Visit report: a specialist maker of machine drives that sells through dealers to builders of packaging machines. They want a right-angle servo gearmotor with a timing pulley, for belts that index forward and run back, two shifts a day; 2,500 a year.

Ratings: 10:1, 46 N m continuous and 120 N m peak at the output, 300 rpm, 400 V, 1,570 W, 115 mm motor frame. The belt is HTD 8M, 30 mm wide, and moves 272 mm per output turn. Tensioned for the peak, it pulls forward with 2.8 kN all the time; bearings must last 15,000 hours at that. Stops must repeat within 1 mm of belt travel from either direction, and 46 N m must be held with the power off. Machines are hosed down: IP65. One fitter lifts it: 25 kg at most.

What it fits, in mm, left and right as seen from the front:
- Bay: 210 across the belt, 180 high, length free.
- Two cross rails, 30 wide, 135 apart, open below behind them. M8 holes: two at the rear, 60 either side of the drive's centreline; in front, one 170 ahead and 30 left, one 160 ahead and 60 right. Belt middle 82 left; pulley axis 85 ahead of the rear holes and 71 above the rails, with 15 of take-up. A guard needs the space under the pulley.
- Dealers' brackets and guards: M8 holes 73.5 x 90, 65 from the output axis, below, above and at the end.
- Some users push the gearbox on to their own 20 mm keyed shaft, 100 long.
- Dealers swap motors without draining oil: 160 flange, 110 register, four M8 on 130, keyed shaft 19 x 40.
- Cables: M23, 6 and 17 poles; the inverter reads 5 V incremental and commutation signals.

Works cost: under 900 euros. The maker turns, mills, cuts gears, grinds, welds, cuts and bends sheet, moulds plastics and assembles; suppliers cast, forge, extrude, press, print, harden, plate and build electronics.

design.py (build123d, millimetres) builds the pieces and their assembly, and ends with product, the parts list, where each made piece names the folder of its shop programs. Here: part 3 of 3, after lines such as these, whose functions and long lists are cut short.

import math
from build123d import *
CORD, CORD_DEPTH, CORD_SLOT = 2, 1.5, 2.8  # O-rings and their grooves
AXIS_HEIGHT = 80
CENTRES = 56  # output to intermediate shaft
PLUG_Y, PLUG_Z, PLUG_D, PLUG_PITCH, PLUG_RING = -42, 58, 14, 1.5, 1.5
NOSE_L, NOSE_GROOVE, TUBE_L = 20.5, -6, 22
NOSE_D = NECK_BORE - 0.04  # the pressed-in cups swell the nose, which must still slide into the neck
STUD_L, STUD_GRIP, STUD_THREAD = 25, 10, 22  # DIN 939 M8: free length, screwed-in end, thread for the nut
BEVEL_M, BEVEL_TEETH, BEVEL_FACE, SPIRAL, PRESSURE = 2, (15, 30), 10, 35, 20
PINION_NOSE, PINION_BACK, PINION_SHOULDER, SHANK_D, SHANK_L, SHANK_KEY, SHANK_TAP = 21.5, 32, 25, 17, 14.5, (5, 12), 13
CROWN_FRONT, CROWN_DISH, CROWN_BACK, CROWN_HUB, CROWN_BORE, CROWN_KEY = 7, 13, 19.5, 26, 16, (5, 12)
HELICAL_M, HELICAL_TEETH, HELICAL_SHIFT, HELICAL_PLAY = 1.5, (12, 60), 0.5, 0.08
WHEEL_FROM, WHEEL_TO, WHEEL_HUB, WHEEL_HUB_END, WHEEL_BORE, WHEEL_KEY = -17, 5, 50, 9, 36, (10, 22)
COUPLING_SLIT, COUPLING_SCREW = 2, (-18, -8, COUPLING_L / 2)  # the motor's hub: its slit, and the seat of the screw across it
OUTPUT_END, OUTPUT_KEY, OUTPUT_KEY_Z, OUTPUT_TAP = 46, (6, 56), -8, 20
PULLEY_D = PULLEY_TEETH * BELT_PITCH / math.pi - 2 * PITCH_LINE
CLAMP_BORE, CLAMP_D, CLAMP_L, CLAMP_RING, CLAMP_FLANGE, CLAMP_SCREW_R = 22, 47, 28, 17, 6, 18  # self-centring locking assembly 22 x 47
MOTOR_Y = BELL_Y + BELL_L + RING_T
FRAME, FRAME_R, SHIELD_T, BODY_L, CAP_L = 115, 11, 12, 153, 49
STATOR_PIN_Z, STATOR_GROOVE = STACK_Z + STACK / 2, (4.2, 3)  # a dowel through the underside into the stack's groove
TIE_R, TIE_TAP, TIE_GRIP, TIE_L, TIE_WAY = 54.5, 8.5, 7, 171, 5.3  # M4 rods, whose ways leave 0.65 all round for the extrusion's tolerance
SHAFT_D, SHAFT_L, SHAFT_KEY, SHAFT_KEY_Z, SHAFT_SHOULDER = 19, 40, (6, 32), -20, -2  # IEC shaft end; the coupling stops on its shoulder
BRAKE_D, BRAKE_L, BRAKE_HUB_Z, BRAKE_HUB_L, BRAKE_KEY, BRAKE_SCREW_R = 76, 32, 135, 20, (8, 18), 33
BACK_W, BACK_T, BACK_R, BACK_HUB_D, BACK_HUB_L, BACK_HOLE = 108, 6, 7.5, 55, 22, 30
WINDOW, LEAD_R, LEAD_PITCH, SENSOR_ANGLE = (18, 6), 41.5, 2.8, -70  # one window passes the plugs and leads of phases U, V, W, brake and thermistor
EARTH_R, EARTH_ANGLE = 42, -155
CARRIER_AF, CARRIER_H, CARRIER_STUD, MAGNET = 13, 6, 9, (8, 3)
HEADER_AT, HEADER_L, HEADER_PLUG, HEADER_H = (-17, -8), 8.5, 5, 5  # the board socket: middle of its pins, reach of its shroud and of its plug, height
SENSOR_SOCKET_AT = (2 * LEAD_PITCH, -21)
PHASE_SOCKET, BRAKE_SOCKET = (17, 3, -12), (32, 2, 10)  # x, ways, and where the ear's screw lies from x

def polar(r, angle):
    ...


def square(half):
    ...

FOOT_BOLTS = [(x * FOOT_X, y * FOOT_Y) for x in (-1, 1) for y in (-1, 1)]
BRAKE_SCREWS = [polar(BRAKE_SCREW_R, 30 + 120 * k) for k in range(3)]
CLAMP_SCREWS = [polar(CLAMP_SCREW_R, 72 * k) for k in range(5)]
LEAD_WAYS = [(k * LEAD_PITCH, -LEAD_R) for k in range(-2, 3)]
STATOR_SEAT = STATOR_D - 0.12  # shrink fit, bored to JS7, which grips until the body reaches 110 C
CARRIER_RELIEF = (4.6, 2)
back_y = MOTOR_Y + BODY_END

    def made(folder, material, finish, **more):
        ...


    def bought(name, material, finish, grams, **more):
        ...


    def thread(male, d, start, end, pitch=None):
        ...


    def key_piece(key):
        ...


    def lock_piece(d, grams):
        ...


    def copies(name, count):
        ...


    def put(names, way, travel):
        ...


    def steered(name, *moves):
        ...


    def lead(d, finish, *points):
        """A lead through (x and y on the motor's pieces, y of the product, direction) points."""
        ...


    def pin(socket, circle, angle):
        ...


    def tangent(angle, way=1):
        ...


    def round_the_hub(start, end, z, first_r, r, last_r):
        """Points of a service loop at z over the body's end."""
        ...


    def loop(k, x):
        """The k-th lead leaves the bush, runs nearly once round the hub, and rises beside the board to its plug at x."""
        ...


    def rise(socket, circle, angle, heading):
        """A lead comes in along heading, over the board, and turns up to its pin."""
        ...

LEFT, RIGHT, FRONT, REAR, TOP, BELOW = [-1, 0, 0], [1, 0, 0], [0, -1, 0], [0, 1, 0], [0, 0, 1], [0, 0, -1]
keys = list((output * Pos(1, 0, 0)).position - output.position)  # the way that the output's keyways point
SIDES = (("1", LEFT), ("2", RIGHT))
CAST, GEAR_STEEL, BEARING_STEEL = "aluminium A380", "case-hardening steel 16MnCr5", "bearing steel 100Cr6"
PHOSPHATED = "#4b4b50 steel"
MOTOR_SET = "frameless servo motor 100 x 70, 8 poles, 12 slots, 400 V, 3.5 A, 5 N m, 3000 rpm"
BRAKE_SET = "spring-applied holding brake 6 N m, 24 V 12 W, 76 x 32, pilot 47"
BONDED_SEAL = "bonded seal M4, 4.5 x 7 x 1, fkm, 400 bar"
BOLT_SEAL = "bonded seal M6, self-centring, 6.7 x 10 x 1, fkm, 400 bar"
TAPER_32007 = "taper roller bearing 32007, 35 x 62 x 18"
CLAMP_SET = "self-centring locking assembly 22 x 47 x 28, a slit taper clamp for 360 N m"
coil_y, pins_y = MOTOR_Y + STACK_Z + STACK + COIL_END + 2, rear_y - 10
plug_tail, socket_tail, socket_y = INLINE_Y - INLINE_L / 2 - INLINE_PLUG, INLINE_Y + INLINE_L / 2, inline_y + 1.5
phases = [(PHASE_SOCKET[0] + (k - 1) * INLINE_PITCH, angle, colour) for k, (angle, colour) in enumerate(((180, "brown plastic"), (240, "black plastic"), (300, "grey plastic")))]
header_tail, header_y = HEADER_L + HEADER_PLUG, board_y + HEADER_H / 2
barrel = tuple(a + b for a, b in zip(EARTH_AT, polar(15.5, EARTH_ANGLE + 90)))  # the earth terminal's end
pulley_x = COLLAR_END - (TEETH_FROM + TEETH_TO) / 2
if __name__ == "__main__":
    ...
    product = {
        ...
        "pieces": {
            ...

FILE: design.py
            "Helical wheel": made("helical_wheel", GEAR_STEEL, "steel"),
            "Hollow shaft": made("hollow_shaft", GEAR_STEEL, "ground steel"),
            "Output shaft": made("output_shaft", "alloy steel 42CrMo4", "bright steel"),
            "Pulley": made("pulley", "steel C45", PHOSPHATED, set=True),
            "Pulley flange": made("pulley_flange", "steel DC01", PHOSPHATED),
            "Base plate": made("base_plate", "mild steel S235", "zinc steel"),
            "Adapter ring": made("adapter_ring", "mild steel S235", "#8f8b86 steel"),
            "Front shield": made("front_shield", CAST, "aluminium"),
            "Motor body": made("motor_body", "aluminium 6063-T6", "black anodised aluminium"),
            "Rear shield": made("rear_shield", CAST, "aluminium"),
            "Rear cover": made("rear_cover", CAST, "aluminium"),
            "Rear gasket": made("rear_gasket", "rubber FKM", "black rubber"),
            "Motor shaft": made("motor_shaft", "steel C45", "ground steel"),
            "Bearing keeper": made("bearing_keeper", "mild steel S235", "zinc steel"),
            "Magnet carrier": made("magnet_carrier", "brass C360", "brass", threads=[thread(True, 6, (0, 0, -CARRIER_RELIEF[1]), (0, 0, -CARRIER_STUD))]),
            "Encoder board": made("encoder_board", "FR4", "green"),
            "Stator": bought(MOTOR_SET, "laminated silicon steel", "steel", 1950),
            "Winding": bought(MOTOR_SET, "enamelled copper in slot liners, varnished", "copper", 850),
            "Rotor": bought(MOTOR_SET, "laminated steel with neodymium magnets", "nickel", 1030),
            "Brake": bought(BRAKE_SET, "mild steel S235", "zinc steel", 640, threads=[thread(False, 4, (x, y, BRAKE_L), (x, y, BRAKE_L - 10)) for x, y in BRAKE_SCREWS]),
            "Brake disc": bought(BRAKE_SET, "friction disc on a steel core", "blackened steel", 33),
            "Brake hub": bought("hexagon hub 36 x 20 for a 6 N m holding brake, bore 25, keyed", "steel C45", "blackened steel", 88),
            "Coupling hub": bought("slit clamp hub of a backlash-free jaw coupling, size 24, 55 across, bore 19, keyed", "aluminium 6061-T6", "aluminium", 112,
                                   threads=[thread(False, 6, *[(COUPLING_SCREW[0], y, COUPLING_SCREW[2]) for y in (COUPLING_SLIT / 2, 18)])]),
            "Coupling spider": bought("spider for a size 24 jaw coupling, polyurethane 98 Shore A, 60 N m, 120 C", "TPU", "red rubber", 16),
            "Pulley clamp sleeve": bought(CLAMP_SET, "steel C45", "bright steel", 80),
            "Pulley clamp ring": bought(CLAMP_SET, "steel C45", "bright steel", 143, threads=[thread(False, 6, (x, y, CLAMP_RING), (x, y, 0)) for x, y in CLAMP_SCREWS]),
            "Thermistor": bought("PTC winding thermistor 140 C, 2 leads, reinforced insulation", "epoxy", "blue plastic", 0.15),
            "Power receptacle": bought("M23 flange receptacle with seal, 5 + PE, 630 V 28 A, IP67", "brass", "nickel", 48),
            "Feedback receptacle": bought("M23 flange receptacle with seal, 17 pins, 125 V 7 A, IP67", "brass", "nickel", 45),
            "Board socket": bought("side-entry board socket with keyed, latching plug, 2 mm pitch, 2 x 8 pins, 2 A, 125 C", "PPS-GF40", "black plastic", 1.8),
            "Thermistor socket": bought("side-entry board socket with keyed, latching plug, 2 mm pitch, 2 pins, 2 A, 125 C", "PPS-GF40", "black plastic", 0.6),
            "Phase socket": bought("in-line socket with keyed, latching plug, 3 pins, 600 V 13 A, 125 C", "PBT-GF30", "black plastic", 4),
            "Brake socket": bought("in-line socket with keyed, latching plug, 2 pins, 600 V 13 A, 125 C", "PBT-GF30", "black plastic", 3),
            "Earth terminal": bought("crimp ring terminal M4, 0.5-1.5 mm2", "copper", "tin", 0.7),
            "Encoder magnet": bought("diametric neodymium magnet 8 x 3, N35SH, 150 C", "neodymium", "nickel", 1.1),
            "Front bearing outer": {"bought": "BEARING 6205"},
            "Front bearing inner": {"bought": "BEARING 6205"},
            "Rear bearing outer": {"bought": "BEARING 6204"},
            "Rear bearing inner": {"bought": "BEARING 6204"},
            "Output bearing outer": bought(TAPER_32007, BEARING_STEEL, "ground steel", 100),
            "Output bearing inner": bought(TAPER_32007, BEARING_STEEL, "ground steel", 120),
            "Middle bearing cup": bought("taper roller bearing 30202, 15 x 35 x 11.75", BEARING_STEEL, "ground steel", 16),
            "Middle bearing cone": bought("taper roller bearing 30202, 15 x 35 x 11.75", BEARING_STEEL, "ground steel", 34),
            "Input bearing cup": bought("taper roller bearing 32004, 20 x 42 x 15", BEARING_STEEL, "ground steel", 32),
            "Input bearing cone": bought("taper roller bearing 32004, 20 x 42 x 15", BEARING_STEEL, "ground steel", 65),
            "Output seal": bought("rotary shaft seal 35 x 62 x 7, type AS, nbr", "rubber NBR", "black rubber", 26),
            "Input seal": bought("rotary shaft seal 30 x 42 x 7, short pressure lip for 1 bar at 3000 rpm, fkm", "rubber FKM", "black rubber", 10),
            "Motor seal": bought("rotary shaft seal 25 x 40 x 7, type AS, fkm, greased between its lips", "rubber FKM", "black rubber", 12),
            "Sealing cap": bought("rubber-coated steel sealing cap 35 x 7, nbr", "rubber NBR", "black rubber", 10),
            "Bell O-ring": {"bought": "ORING 47x2", "material": "rubber FKM"},
            "Motor O-ring": {"bought": "ORING 97x2", "material": "rubber FKM"},
            "Output circlip": bought("bore circlip DIN 472 62 x 2, groove 65 x 2.15", "spring steel", "blackened spring steel", 12),
            "Middle circlip": bought("bore circlip DIN 472 35 x 1.5, groove 37 x 1.6", "spring steel", "blackened spring steel", 3.3),

            "Shaft circlip": bought("shaft circlip DIN 471 25 x 1.2, groove 23.9 x 1.3", "spring steel", "blackened spring steel", 1.8),
            "Output shim": bought("shim ring 50 x 62 x 0.5, steel, DIN 988", "steel strip, cold rolled", "steel", 4.1),
            "Middle shim": bought("shim ring 25 x 35 x 0.5, steel, DIN 988", "steel strip, cold rolled", "steel", 1.8),
            "Wave shim": bought("shim ring 37 x 47 x 0.5, steel, DIN 988", "steel strip, cold rolled", "steel", 2.6),
            "Wave washer": bought("wave spring washer for bearing 6204, 46.6 x 39.2 x 0.6, 90 N", "spring steel", "bright steel", 2.3, flexible=True),
            "Stud": bought(f"stud DIN 939 M8x{STUD_L}, class 8.8, zinc steel", "bolt steel 23MnB4", "zinc steel", 11.3,
                           threads=[thread(True, 8, (0, 0, 0), (0, 0, -STUD_GRIP)), thread(True, 8, (0, 0, STUD_L - STUD_THREAD), (0, 0, STUD_L))]),
            "Oil plug": bought("screw plug DIN908 M14x1.5, steel, hexagon socket 6", "mild steel S235", "zinc steel", 18.3, threads=[thread(True, PLUG_D, (0, 0, 0), (0, 0, -12), PLUG_PITCH)]),
            "Plug ring": bought("flat sealing ring DIN 7603 14 x 18 x 1.5, copper, for M14", "copper", "copper", 1.3),
            "Bonded seal ring": bought(BONDED_SEAL, "zinc steel", "zinc steel", 0.12),
            "Bonded seal lip": bought(BONDED_SEAL, "rubber FKM", "black rubber", 0.012),
            "Bolt seal ring": bought(BOLT_SEAL, "zinc steel", "zinc steel", 0.22),
            "Bolt seal lip": bought(BOLT_SEAL, "rubber FKM", "black rubber", 0.03),
            "Lead bush": bought("slit oval grommet for an 18 x 6 window, 6 mm panel, silicone", "silicone", "red rubber", 0.5),
            "Rating label": bought("self-adhesive polyester label 25 x 44", "PET", "white plastic", 0.3),
            "Draw washer": bought("large or penny washer ISO7093 M10, 30 x 2.5, 200 HV, zinc steel", "zinc steel", "zinc steel", 12),
            "Spring washer": lock_piece(10, 2.6),
            "Foot washer": lock_piece(8, 1.6),
            "Flange washer": lock_piece(8, 1.6),
            "Earth washer": lock_piece(4, 0.2),
            **{name: {"bought": "ISO2338 4x10"} for name in ("Stator pin", "Brake pin")},
            **{name: key_piece(key) for name, key in (("Wheel key", WHEEL_KEY), ("Output key", OUTPUT_KEY), ("Bevel wheel key", CROWN_KEY),
                                                      ("Pinion key", SHANK_KEY), ("Motor key", SHAFT_KEY), ("Brake key", BRAKE_KEY))},
            **{name: {"bought": size, "finish": "zinc steel"} for name, size in (
                ("Cover screw", "ISO10642 M4x16"), ("Foot bolt", "ISO4017 M8x25"), ("Foot nut", "ISO4032 M8"), ("Draw screw", "ISO4762 M10x25"), ("Pulley clamp screw", "ISO4762 M6x20"),
                ("Bell screw", "ISO4762 M6x20"), ("Pinion bolt", "ISO4017 M6x16"), ("Flange nut", "ISO4032 M8"), ("Flange screw", "ISO4762 M8x20"), ("Keeper screw", "ISO4762 M4x10"),
                ("Brake screw", "ISO4762 M4x12"), ("Tie rod", f"ROD M4x{TIE_L}"), ("Tie nut", "DIN1587 M4"), ("Board screw", "ISO4762 M3x8"), ("Earth screw", "ISO4762 M4x8"),
                ("Rear cover screw", "ISO4762 M4x12"), ("Receptacle screw", "ISO4762 M3x8"), ("Socket screw", "ISO4762 M3x8"), ("Coupling screw", "ISO4762 M6x20"))},
        },
        "bodies": {
            "frame": ["Gear housing-1"],
            "output": ["Hollow shaft-1", "Helical wheel-1", "Wheel key-1", *copies("Output bearing inner", 2), "Output shaft-1", "Output key-1", "Draw washer-1", "Spring washer-1", "Draw screw-1",
                       "Pulley-1", *copies("Pulley flange", 2), "Pulley clamp sleeve-1", "Pulley clamp ring-1", *copies("Pulley clamp screw", 5)],
            "intermediate": ["Pinion shaft-1", "Bevel wheel-1", "Bevel wheel key-1", *copies("Middle bearing cone", 2)],
            "rotor": ["Motor shaft-1", "Rotor-1", "Motor key-1", "Front bearing inner-1", "Rear bearing inner-1", *copies("Shaft circlip", 2), "Brake disc-1", "Brake hub-1", "Brake key-1", "Magnet carrier-1",
                      "Encoder magnet-1", "Coupling hub-1", "Coupling screw-1", "Coupling spider-1", "Input shaft-1", "Pinion bolt-1", *copies("Input bearing cone", 2), "Bearing spacer-1",
                      "Bevel pinion-1", "Pinion key-1", "Bolt seal ring-1", "Bolt seal lip-1"],
        },
        "joins": [
            *[[name, "Gear housing-1", "press"] for kind in ("Output seal", "Sealing cap") for name in copies(kind, 2)],
            *[[name, "Input bell-1", "press"] for name in (*copies("Input bearing cup", 2), "Input seal-1")],
            *[[name, "Hollow shaft-1", "press"] for name in (*copies("Output bearing inner", 2), "Helical wheel-1")],
            *[[name, "Pinion shaft-1", "press"] for name in (*copies("Middle bearing cone", 2), "Bevel wheel-1")],
            *[[name, "Bevel pinion-1", "press"] for name in copies("Input bearing cone", 2)],
            ["Pulley clamp sleeve-1", "Output shaft-1", "clamp"], ["Pulley clamp ring-1", "Pulley-1", "clamp"], ["Coupling hub-1", "Motor shaft-1", "clamp"],
            *[[name, "Motor shaft-1", "press"] for name in ("Front bearing inner-1", "Rear bearing inner-1", "Rotor-1")],
            *[[name, "Pulley-1", "stake"] for name in copies("Pulley flange", 2)],
            *[[name, "Gear housing-1", "snap"] for kind in ("Output circlip", "Middle circlip") for name in copies(kind, 2)],
            *[[name, "Motor shaft-1", "snap"] for name in copies("Shaft circlip", 2)],
            ["Lead bush-1", "Rear shield-1", "snap"], ["Brake pin-1", "Rear shield-1", "press"],
            # the draw screw is tightened to 10 N m only, as its washer spans the hollow shaft's bore
            *[[name, held, "glue"] for kind, count, held in (("Pinion bolt", 1, "Bevel pinion-1"), ("Magnet carrier", 1, "Motor shaft-1"), ("Keeper screw", 3, "Front shield-1"), ("Tie rod", 4, "Front shield-1"),
                                                             ("Brake screw", 3, "Brake-1"), ("Board screw", 3, "Rear shield-1"), ("Bell screw", 4, "Gear housing-1"), ("Stud", 4, "Adapter ring-1"),
                                                             ("Flange screw", 4, "Adapter ring-1"), ("Cover screw", 6, "Gear housing-1"), ("Rear cover screw", 4, "Rear shield-1"),
                                                             ("Receptacle screw", 8, "Rear cover-1"), ("Socket screw", 2, "Rear cover-1"), ("Draw screw", 1, "Output shaft-1")) for name in copies(kind, count)],
            *[[nut_name, rod_name, "glue"] for nut_name, rod_name in zip(copies("Tie nut", 4), copies("Tie rod", 4))],
            ["Motor seal-1", "Front shield-1", "press"], ["Stator-1", "Motor body-1", "press"], ["Stator pin-1", "Motor body-1", "press"],
            ["Thermistor-1", "Winding-1", "glue"], ["Encoder magnet-1", "Magnet carrier-1", "glue"], ["Rating label-1", "Gear housing-1", "glue"],
            *[[f"{name} socket-1", "Encoder board-1", "solder"] for name in ("Board", "Thermistor")],
        ],
        "tolerances": {
            "Motor body": {"features": [{"at": [STATOR_SEAT / 2, 0, STATOR_PIN_Z - SHIELD_T], "size": "JS7"}]},
            "Input bell": {"features": [{"at": [NOSE_D / 2, 0, z], "size": "h7"} for z in (-NOSE_L / 2, (NOSE_GROOVE + CORD_SLOT) / 2)]},
        },
        "joints": [
            {"name": "output", "type": "hinge", "on": "frame", "moves": "output", "at": [0, 0, AXIS_HEIGHT], "axis": RIGHT},
            {"name": "intermediate", "type": "hinge", "on": "frame", "moves": "intermediate", "at": [0, CENTRES, AXIS_HEIGHT], "axis": RIGHT},
            {"name": "rotor", "type": "hinge", "on": "frame", "moves": "rotor", "at": [0, MOTOR_Y, AXIS_HEIGHT], "axis": REAR},
        ],
        "couples": [
            {"follows": "intermediate", "drive": "output", "ratio": -HELICAL_TEETH[1] / HELICAL_TEETH[0], "between": ["Pinion shaft-1", "Helical wheel-1"]},
            {"follows": "rotor", "drive": "intermediate", "ratio": -BEVEL_TEETH[1] / BEVEL_TEETH[0], "between": ["Bevel pinion-1", "Bevel wheel-1"]},
        ],
        # 5 N m x 10 x 0.92; the inverter limits the peak to the reducer's 120 N m; 300 rpm
        "drives": [{"joint": "output", "by": ["Stator-1", "Rotor-1"], "rated": 46, "peak": 120, "speed": 1800, "brake": True}],
        "tools": [{"on": "Pulley-1", "at": [pulley_x, -PULLEY_D / 2, AXIS_HEIGHT], "payload_kg": 100}],
        # a belt that is tensioned for the 120 N m peak pulls on the shaft with 2.8 kN all the time
        "carries": [{"on": ["Pulley-1"], "newtons": 2800, "way": FRONT}],
        # Supply, all from the inverter in its cabinet, whose stop input cuts the phases and the brake's 24 V:
        #   400 V three-phase, 3.5 A rated, limited to 9.1 A peak and tripped on overload: power receptacle 1, 2, 6 -> three 1.5 mm2 leads -> phase socket and plug -> winding U, V, W
        #   protective earth: power receptacle PE -> 1.5 mm2 lead -> ring terminal on the rear shield -> the body's bare end face, clamped by the tie rods -> its bare bore -> stator
        #   24 V, 0.5 A, the inverter's brake output: power receptacle 4, 5 -> twin lead -> brake socket and plug -> brake coil
        #   5 V, 0.2 A, the inverter's encoder input: feedback receptacle 1 to 14 -> sixteen-core lead -> board socket (5 V, 0 V, RS-422 pairs A, B, Z and commutation tracks U, V, W)
        #   the inverter's thermistor input: feedback receptacle 16, 17 -> the same lead -> board -> thermistor socket and plug -> twin lead -> thermistor
        # The cover is wired on the bench. The motor's leads run round the hub and the board's lies in a loop, so that they are plugged in with the cover held beside the motor.
        "cables": [
            *[lead(2.4, colour, (LEAD_WAYS[k], coil_y, REAR), *loop(k, x)) for k, (x, _, colour) in enumerate(phases)],
            *[lead(2.4, colour, ((x, socket_tail), socket_y, BELOW), *rise(0, 5, angle, 90)) for x, angle, colour in phases],
            lead(2.6, "red plastic", ((LEAD_WAYS[3][0], -BRAKE_D / 2), back_y - 16, [0, 1.5, 1]), (LEAD_WAYS[3], back_y - 3, REAR), *loop(3, BRAKE_SOCKET[0])),
            lead(2.6, "red plastic", ((BRAKE_SOCKET[0], socket_tail), socket_y, BELOW), *rise(0, 4.3, 30, 120)),
            lead(2.4, "green plastic", (barrel, back_y + BACK_T + 2, tangent(EARTH_ANGLE)), *round_the_hub(-110, -30, 8.5, 47.3, 47.3, 47.3), *round_the_hub(10, 52, 11, 42, 42, 42),
                 (polar(43, 65), back_y + 20, REAR), pin(0, 5, 120)),
            lead(2, "white plastic", (polar(LEAD_R, SENSOR_ANGLE), coil_y + 2.5, REAR), (LEAD_WAYS[4], back_y - 3, REAR), (LEAD_WAYS[4], header_y - 7, REAR),
                 ((SENSOR_SOCKET_AT[0], SENSOR_SOCKET_AT[1] - header_tail), header_y, BELOW)),
            lead(3.2, "black plastic", ((HEADER_AT[0], HEADER_AT[1] + header_tail), header_y, BELOW), ((-6, 16.5), header_y, RIGHT), ((5, 5.5), header_y, TOP), ((3, -7), header_y, [-0.35, 0, 0.94]),
                 ((-18, -26), header_y, LEFT), ((-42, -3), header_y, BELOW), ((-33, 28), pins_y - 11, [0.62, 0, -0.79]), pin(1, 6.5, 130)),
        ],
        "order": [
            {"put": ["Gear housing-1"]},
            {"group": "intermediate shaft", "steps": [{"put": ["Pinion shaft-1"]}, put("Bevel wheel key-1", BELOW, 10)]},
            put("Bevel wheel-1", FRONT, 160), put("@intermediate shaft", LEFT, 90),
            *[step for k, way in SIDES for step in (put([f"Middle bearing cone-{k}", f"Middle bearing cup-{k}"], way, 30), *[put(f"{name}-{k}", way, 20) for name in ("Middle shim", "Middle circlip")])],
            {"group": "bell", "steps": [
                {"put": ["Input bell-1"]}, put(["Input bearing cup-1", "Input bearing cone-1"], FRONT, 25), put("Bearing spacer-1", REAR, 70), put(["Input bearing cup-2", "Input bearing cone-2"], REAR, 65),
                put("Bevel pinion-1", FRONT, 55), steered("Pinion key-1", (4, 0, 0), (0, 50, 0)), put("Input seal-1", REAR, 45), put("Input shaft-1", REAR, 50),
                put(["Bolt seal ring-1", "Bolt seal lip-1"], REAR, 30), put("Pinion bolt-1", REAR, 45), put("Pinion shim-1", FRONT, 40), put("Bell O-ring-1", FRONT, 40)]},
            {**steered("@bell", (0, 8, 0), (0, 37, 0)), "lead": -128, "at": [0, CENTRES, AXIS_HEIGHT]}, put(copies("Bell screw", 4), REAR, 70),
            # tooth contact and backlash are tried through the open end, and the shims are changed, before the caps shut them in
            *[put(f"Sealing cap-{k}", way, 20) for k, way in SIDES],
            {"group": "hollow shaft", "steps": [{"put": ["Hollow shaft-1"]}, put("Wheel key-1", [-v for v in keys], 12)]},
            put("Helical wheel-1", FRONT, 120), put("@hollow shaft", RIGHT, 110),
            *[step for k, way in SIDES for step in (put([f"Output bearing inner-{k}", f"Output bearing outer-{k}"], way, 35), *[put(f"{name}-{k}", way, 20) for name in ("Output shim", "Output circlip", "Output seal")])],
            put("Cover gasket-1", FRONT, 15), put("End cover-1", FRONT, 15), put(copies("Cover screw", 6), FRONT, 25),
            put("Plug ring-1", TOP, 10), put("Oil plug-1", TOP, 20), put("Rating label-1", TOP, 15),
            {"group": "motor", "steps": [
                {"put": ["Front shield-1"]}, put("Motor O-ring-1", REAR, 20),
                {"group": "rotor", "steps": [
                    {"put": ["Motor shaft-1"]}, put("Rotor-1", REAR, 145), put("Bearing keeper-1", FRONT, 75), put(["Front bearing inner-1", "Front bearing outer-1"], FRONT, 70),
                    put("Shaft circlip-1", FRONT, 55), put("Brake key-1", RIGHT, 15), put("Brake hub-1", REAR, 55), put("Shaft circlip-2", REAR, 35)]},
                put("@rotor", REAR, 70), put(copies("Keeper screw", 3), REAR, 20), put("Motor seal-1", FRONT, 50), put("Motor key-1", RIGHT, 15), put("Coupling hub-1", FRONT, 45), put("Coupling screw-1", TOP, 60),
                {"group": "stator", "steps": [{"put": ["Motor body-1"]}, put(["Stator-1", "Winding-1"], REAR, 135), put("Stator pin-1", BELOW, 15), put("Thermistor-1", REAR, 40)]},
                put("@stator", REAR, 180), put("Adapter ring-1", FRONT, 50), *[steered(f"Flange screw-{k + 1}", (0, 20.5, 0), (x, 0, -y)) for k, (x, y) in enumerate(square(30))], put(copies("Stud", 4), FRONT, 20),
                {"group": "rear shield", "steps": [
                    {"put": ["Rear shield-1"]}, put("Motor O-ring-2", FRONT, 15), put("Wave shim-1", FRONT, 35), put("Wave washer-1", FRONT, 35), put(["Rear bearing inner-1", "Rear bearing outer-1"], FRONT, 30),
                    put("Brake pin-1", FRONT, 20), put(["Brake-1", "Brake disc-1"], FRONT, 15), put(copies("Brake screw", 3), REAR, 35)]},
                # the rear bearing is pressed on by its inner ring, through the hole in the shield's hub
                put("@rear shield", REAR, 60), put("Lead bush-1", REAR, 30), put(copies("Tie rod", 4), REAR, 195), *[put([f"Bonded seal ring-{k}", f"Bonded seal lip-{k}"], REAR, 30) for k in range(1, 5)],
                put(copies("Tie nut", 4), REAR, 30), put("Earth terminal-1", REAR, 25), put("Earth washer-1", REAR, 25), put("Earth screw-1", REAR, 30),
                put("Magnet carrier-1", REAR, 20), put("Encoder magnet-1", REAR, 10),
                {"group": "board", "steps": [{"put": ["Encoder board-1"]}, put(["Board socket-1", "Thermistor socket-1"], REAR, 10)]},
                put("@board", REAR, 10), put(copies("Board screw", 3), REAR, 15), put("Rear gasket-1", REAR, 30),
                {"group": "rear cover", "steps": [
                    {"put": ["Rear cover-1"]}, put(["Power receptacle-1", "Feedback receptacle-1"], REAR, 15), put(copies("Receptacle screw", 8), REAR, 30),
                    put(["Phase socket-1", "Brake socket-1"], FRONT, 50), put(copies("Socket screw", 2), FRONT, 50)]},
                put("@rear cover", REAR, 40), put(copies("Rear cover screw", 4), REAR, 55)]},
            put("Coupling spider-1", REAR, 25), put("@motor", REAR, 50), *[steered(f"Flange {name}-{k + 1}", (0, -16, 0), (x, 0, -y)) for name in ("washer", "nut") for k, (x, y) in enumerate(square(30))],
            put("Base plate-1", BELOW, 20), put(copies("Foot bolt", 4), BELOW, 30),
            *[steered(f"Foot {name}-{k + 1}", (0, 0, lift), (1.5 * x, 0, 0)) for name, lift in (("washer", 11.5), ("nut", 9.5)) for k, (x, y) in enumerate(FOOT_BOLTS)],
            {"group": "pulley", "steps": [{"put": ["Pulley-1"]}, put("Pulley flange-1", RIGHT, 10), put("Pulley flange-2", LEFT, 10)]},
            {"group": "output shaft", "steps": [{"put": ["Output shaft-1"]}, put("Output key-1", keys, 12)]},
            put("@output shaft", LEFT, 105), put("Draw washer-1", RIGHT, 10), put("Spring washer-1", RIGHT, 10), put("Draw screw-1", RIGHT, 35),
            put("@pulley", LEFT, 40), put(["Pulley clamp sleeve-1", "Pulley clamp ring-1"], LEFT, 40), put(copies("Pulley clamp screw", 5), LEFT, 30),
        ],
        "show": [{"move": {"output": 180}, "seconds": 1.5}, {"move": {"output": 360}, "seconds": 1.5}, {"move": {"output": 0}, "seconds": 3}],
        # the plate lies on two rails of the machine, which clear the bolts' heads and the round flange
        "stands": False,
        "mounted": ["Base plate-1"],
        "part_of": "belt axis of a packaging machine",
        # filled for life: 0.22 litre of synthetic ISO VG 320 oil stands 10 below the axes and leaves 0.31 litre of air, which reaches 0.28 bar at 90 C; the oil is no piece
        "spec": {"grams": 20400, "volts": 400, "watts": 1570, "ip": 65, "loads": [{"joint": "output", "newton_metres": 120}]},
    }
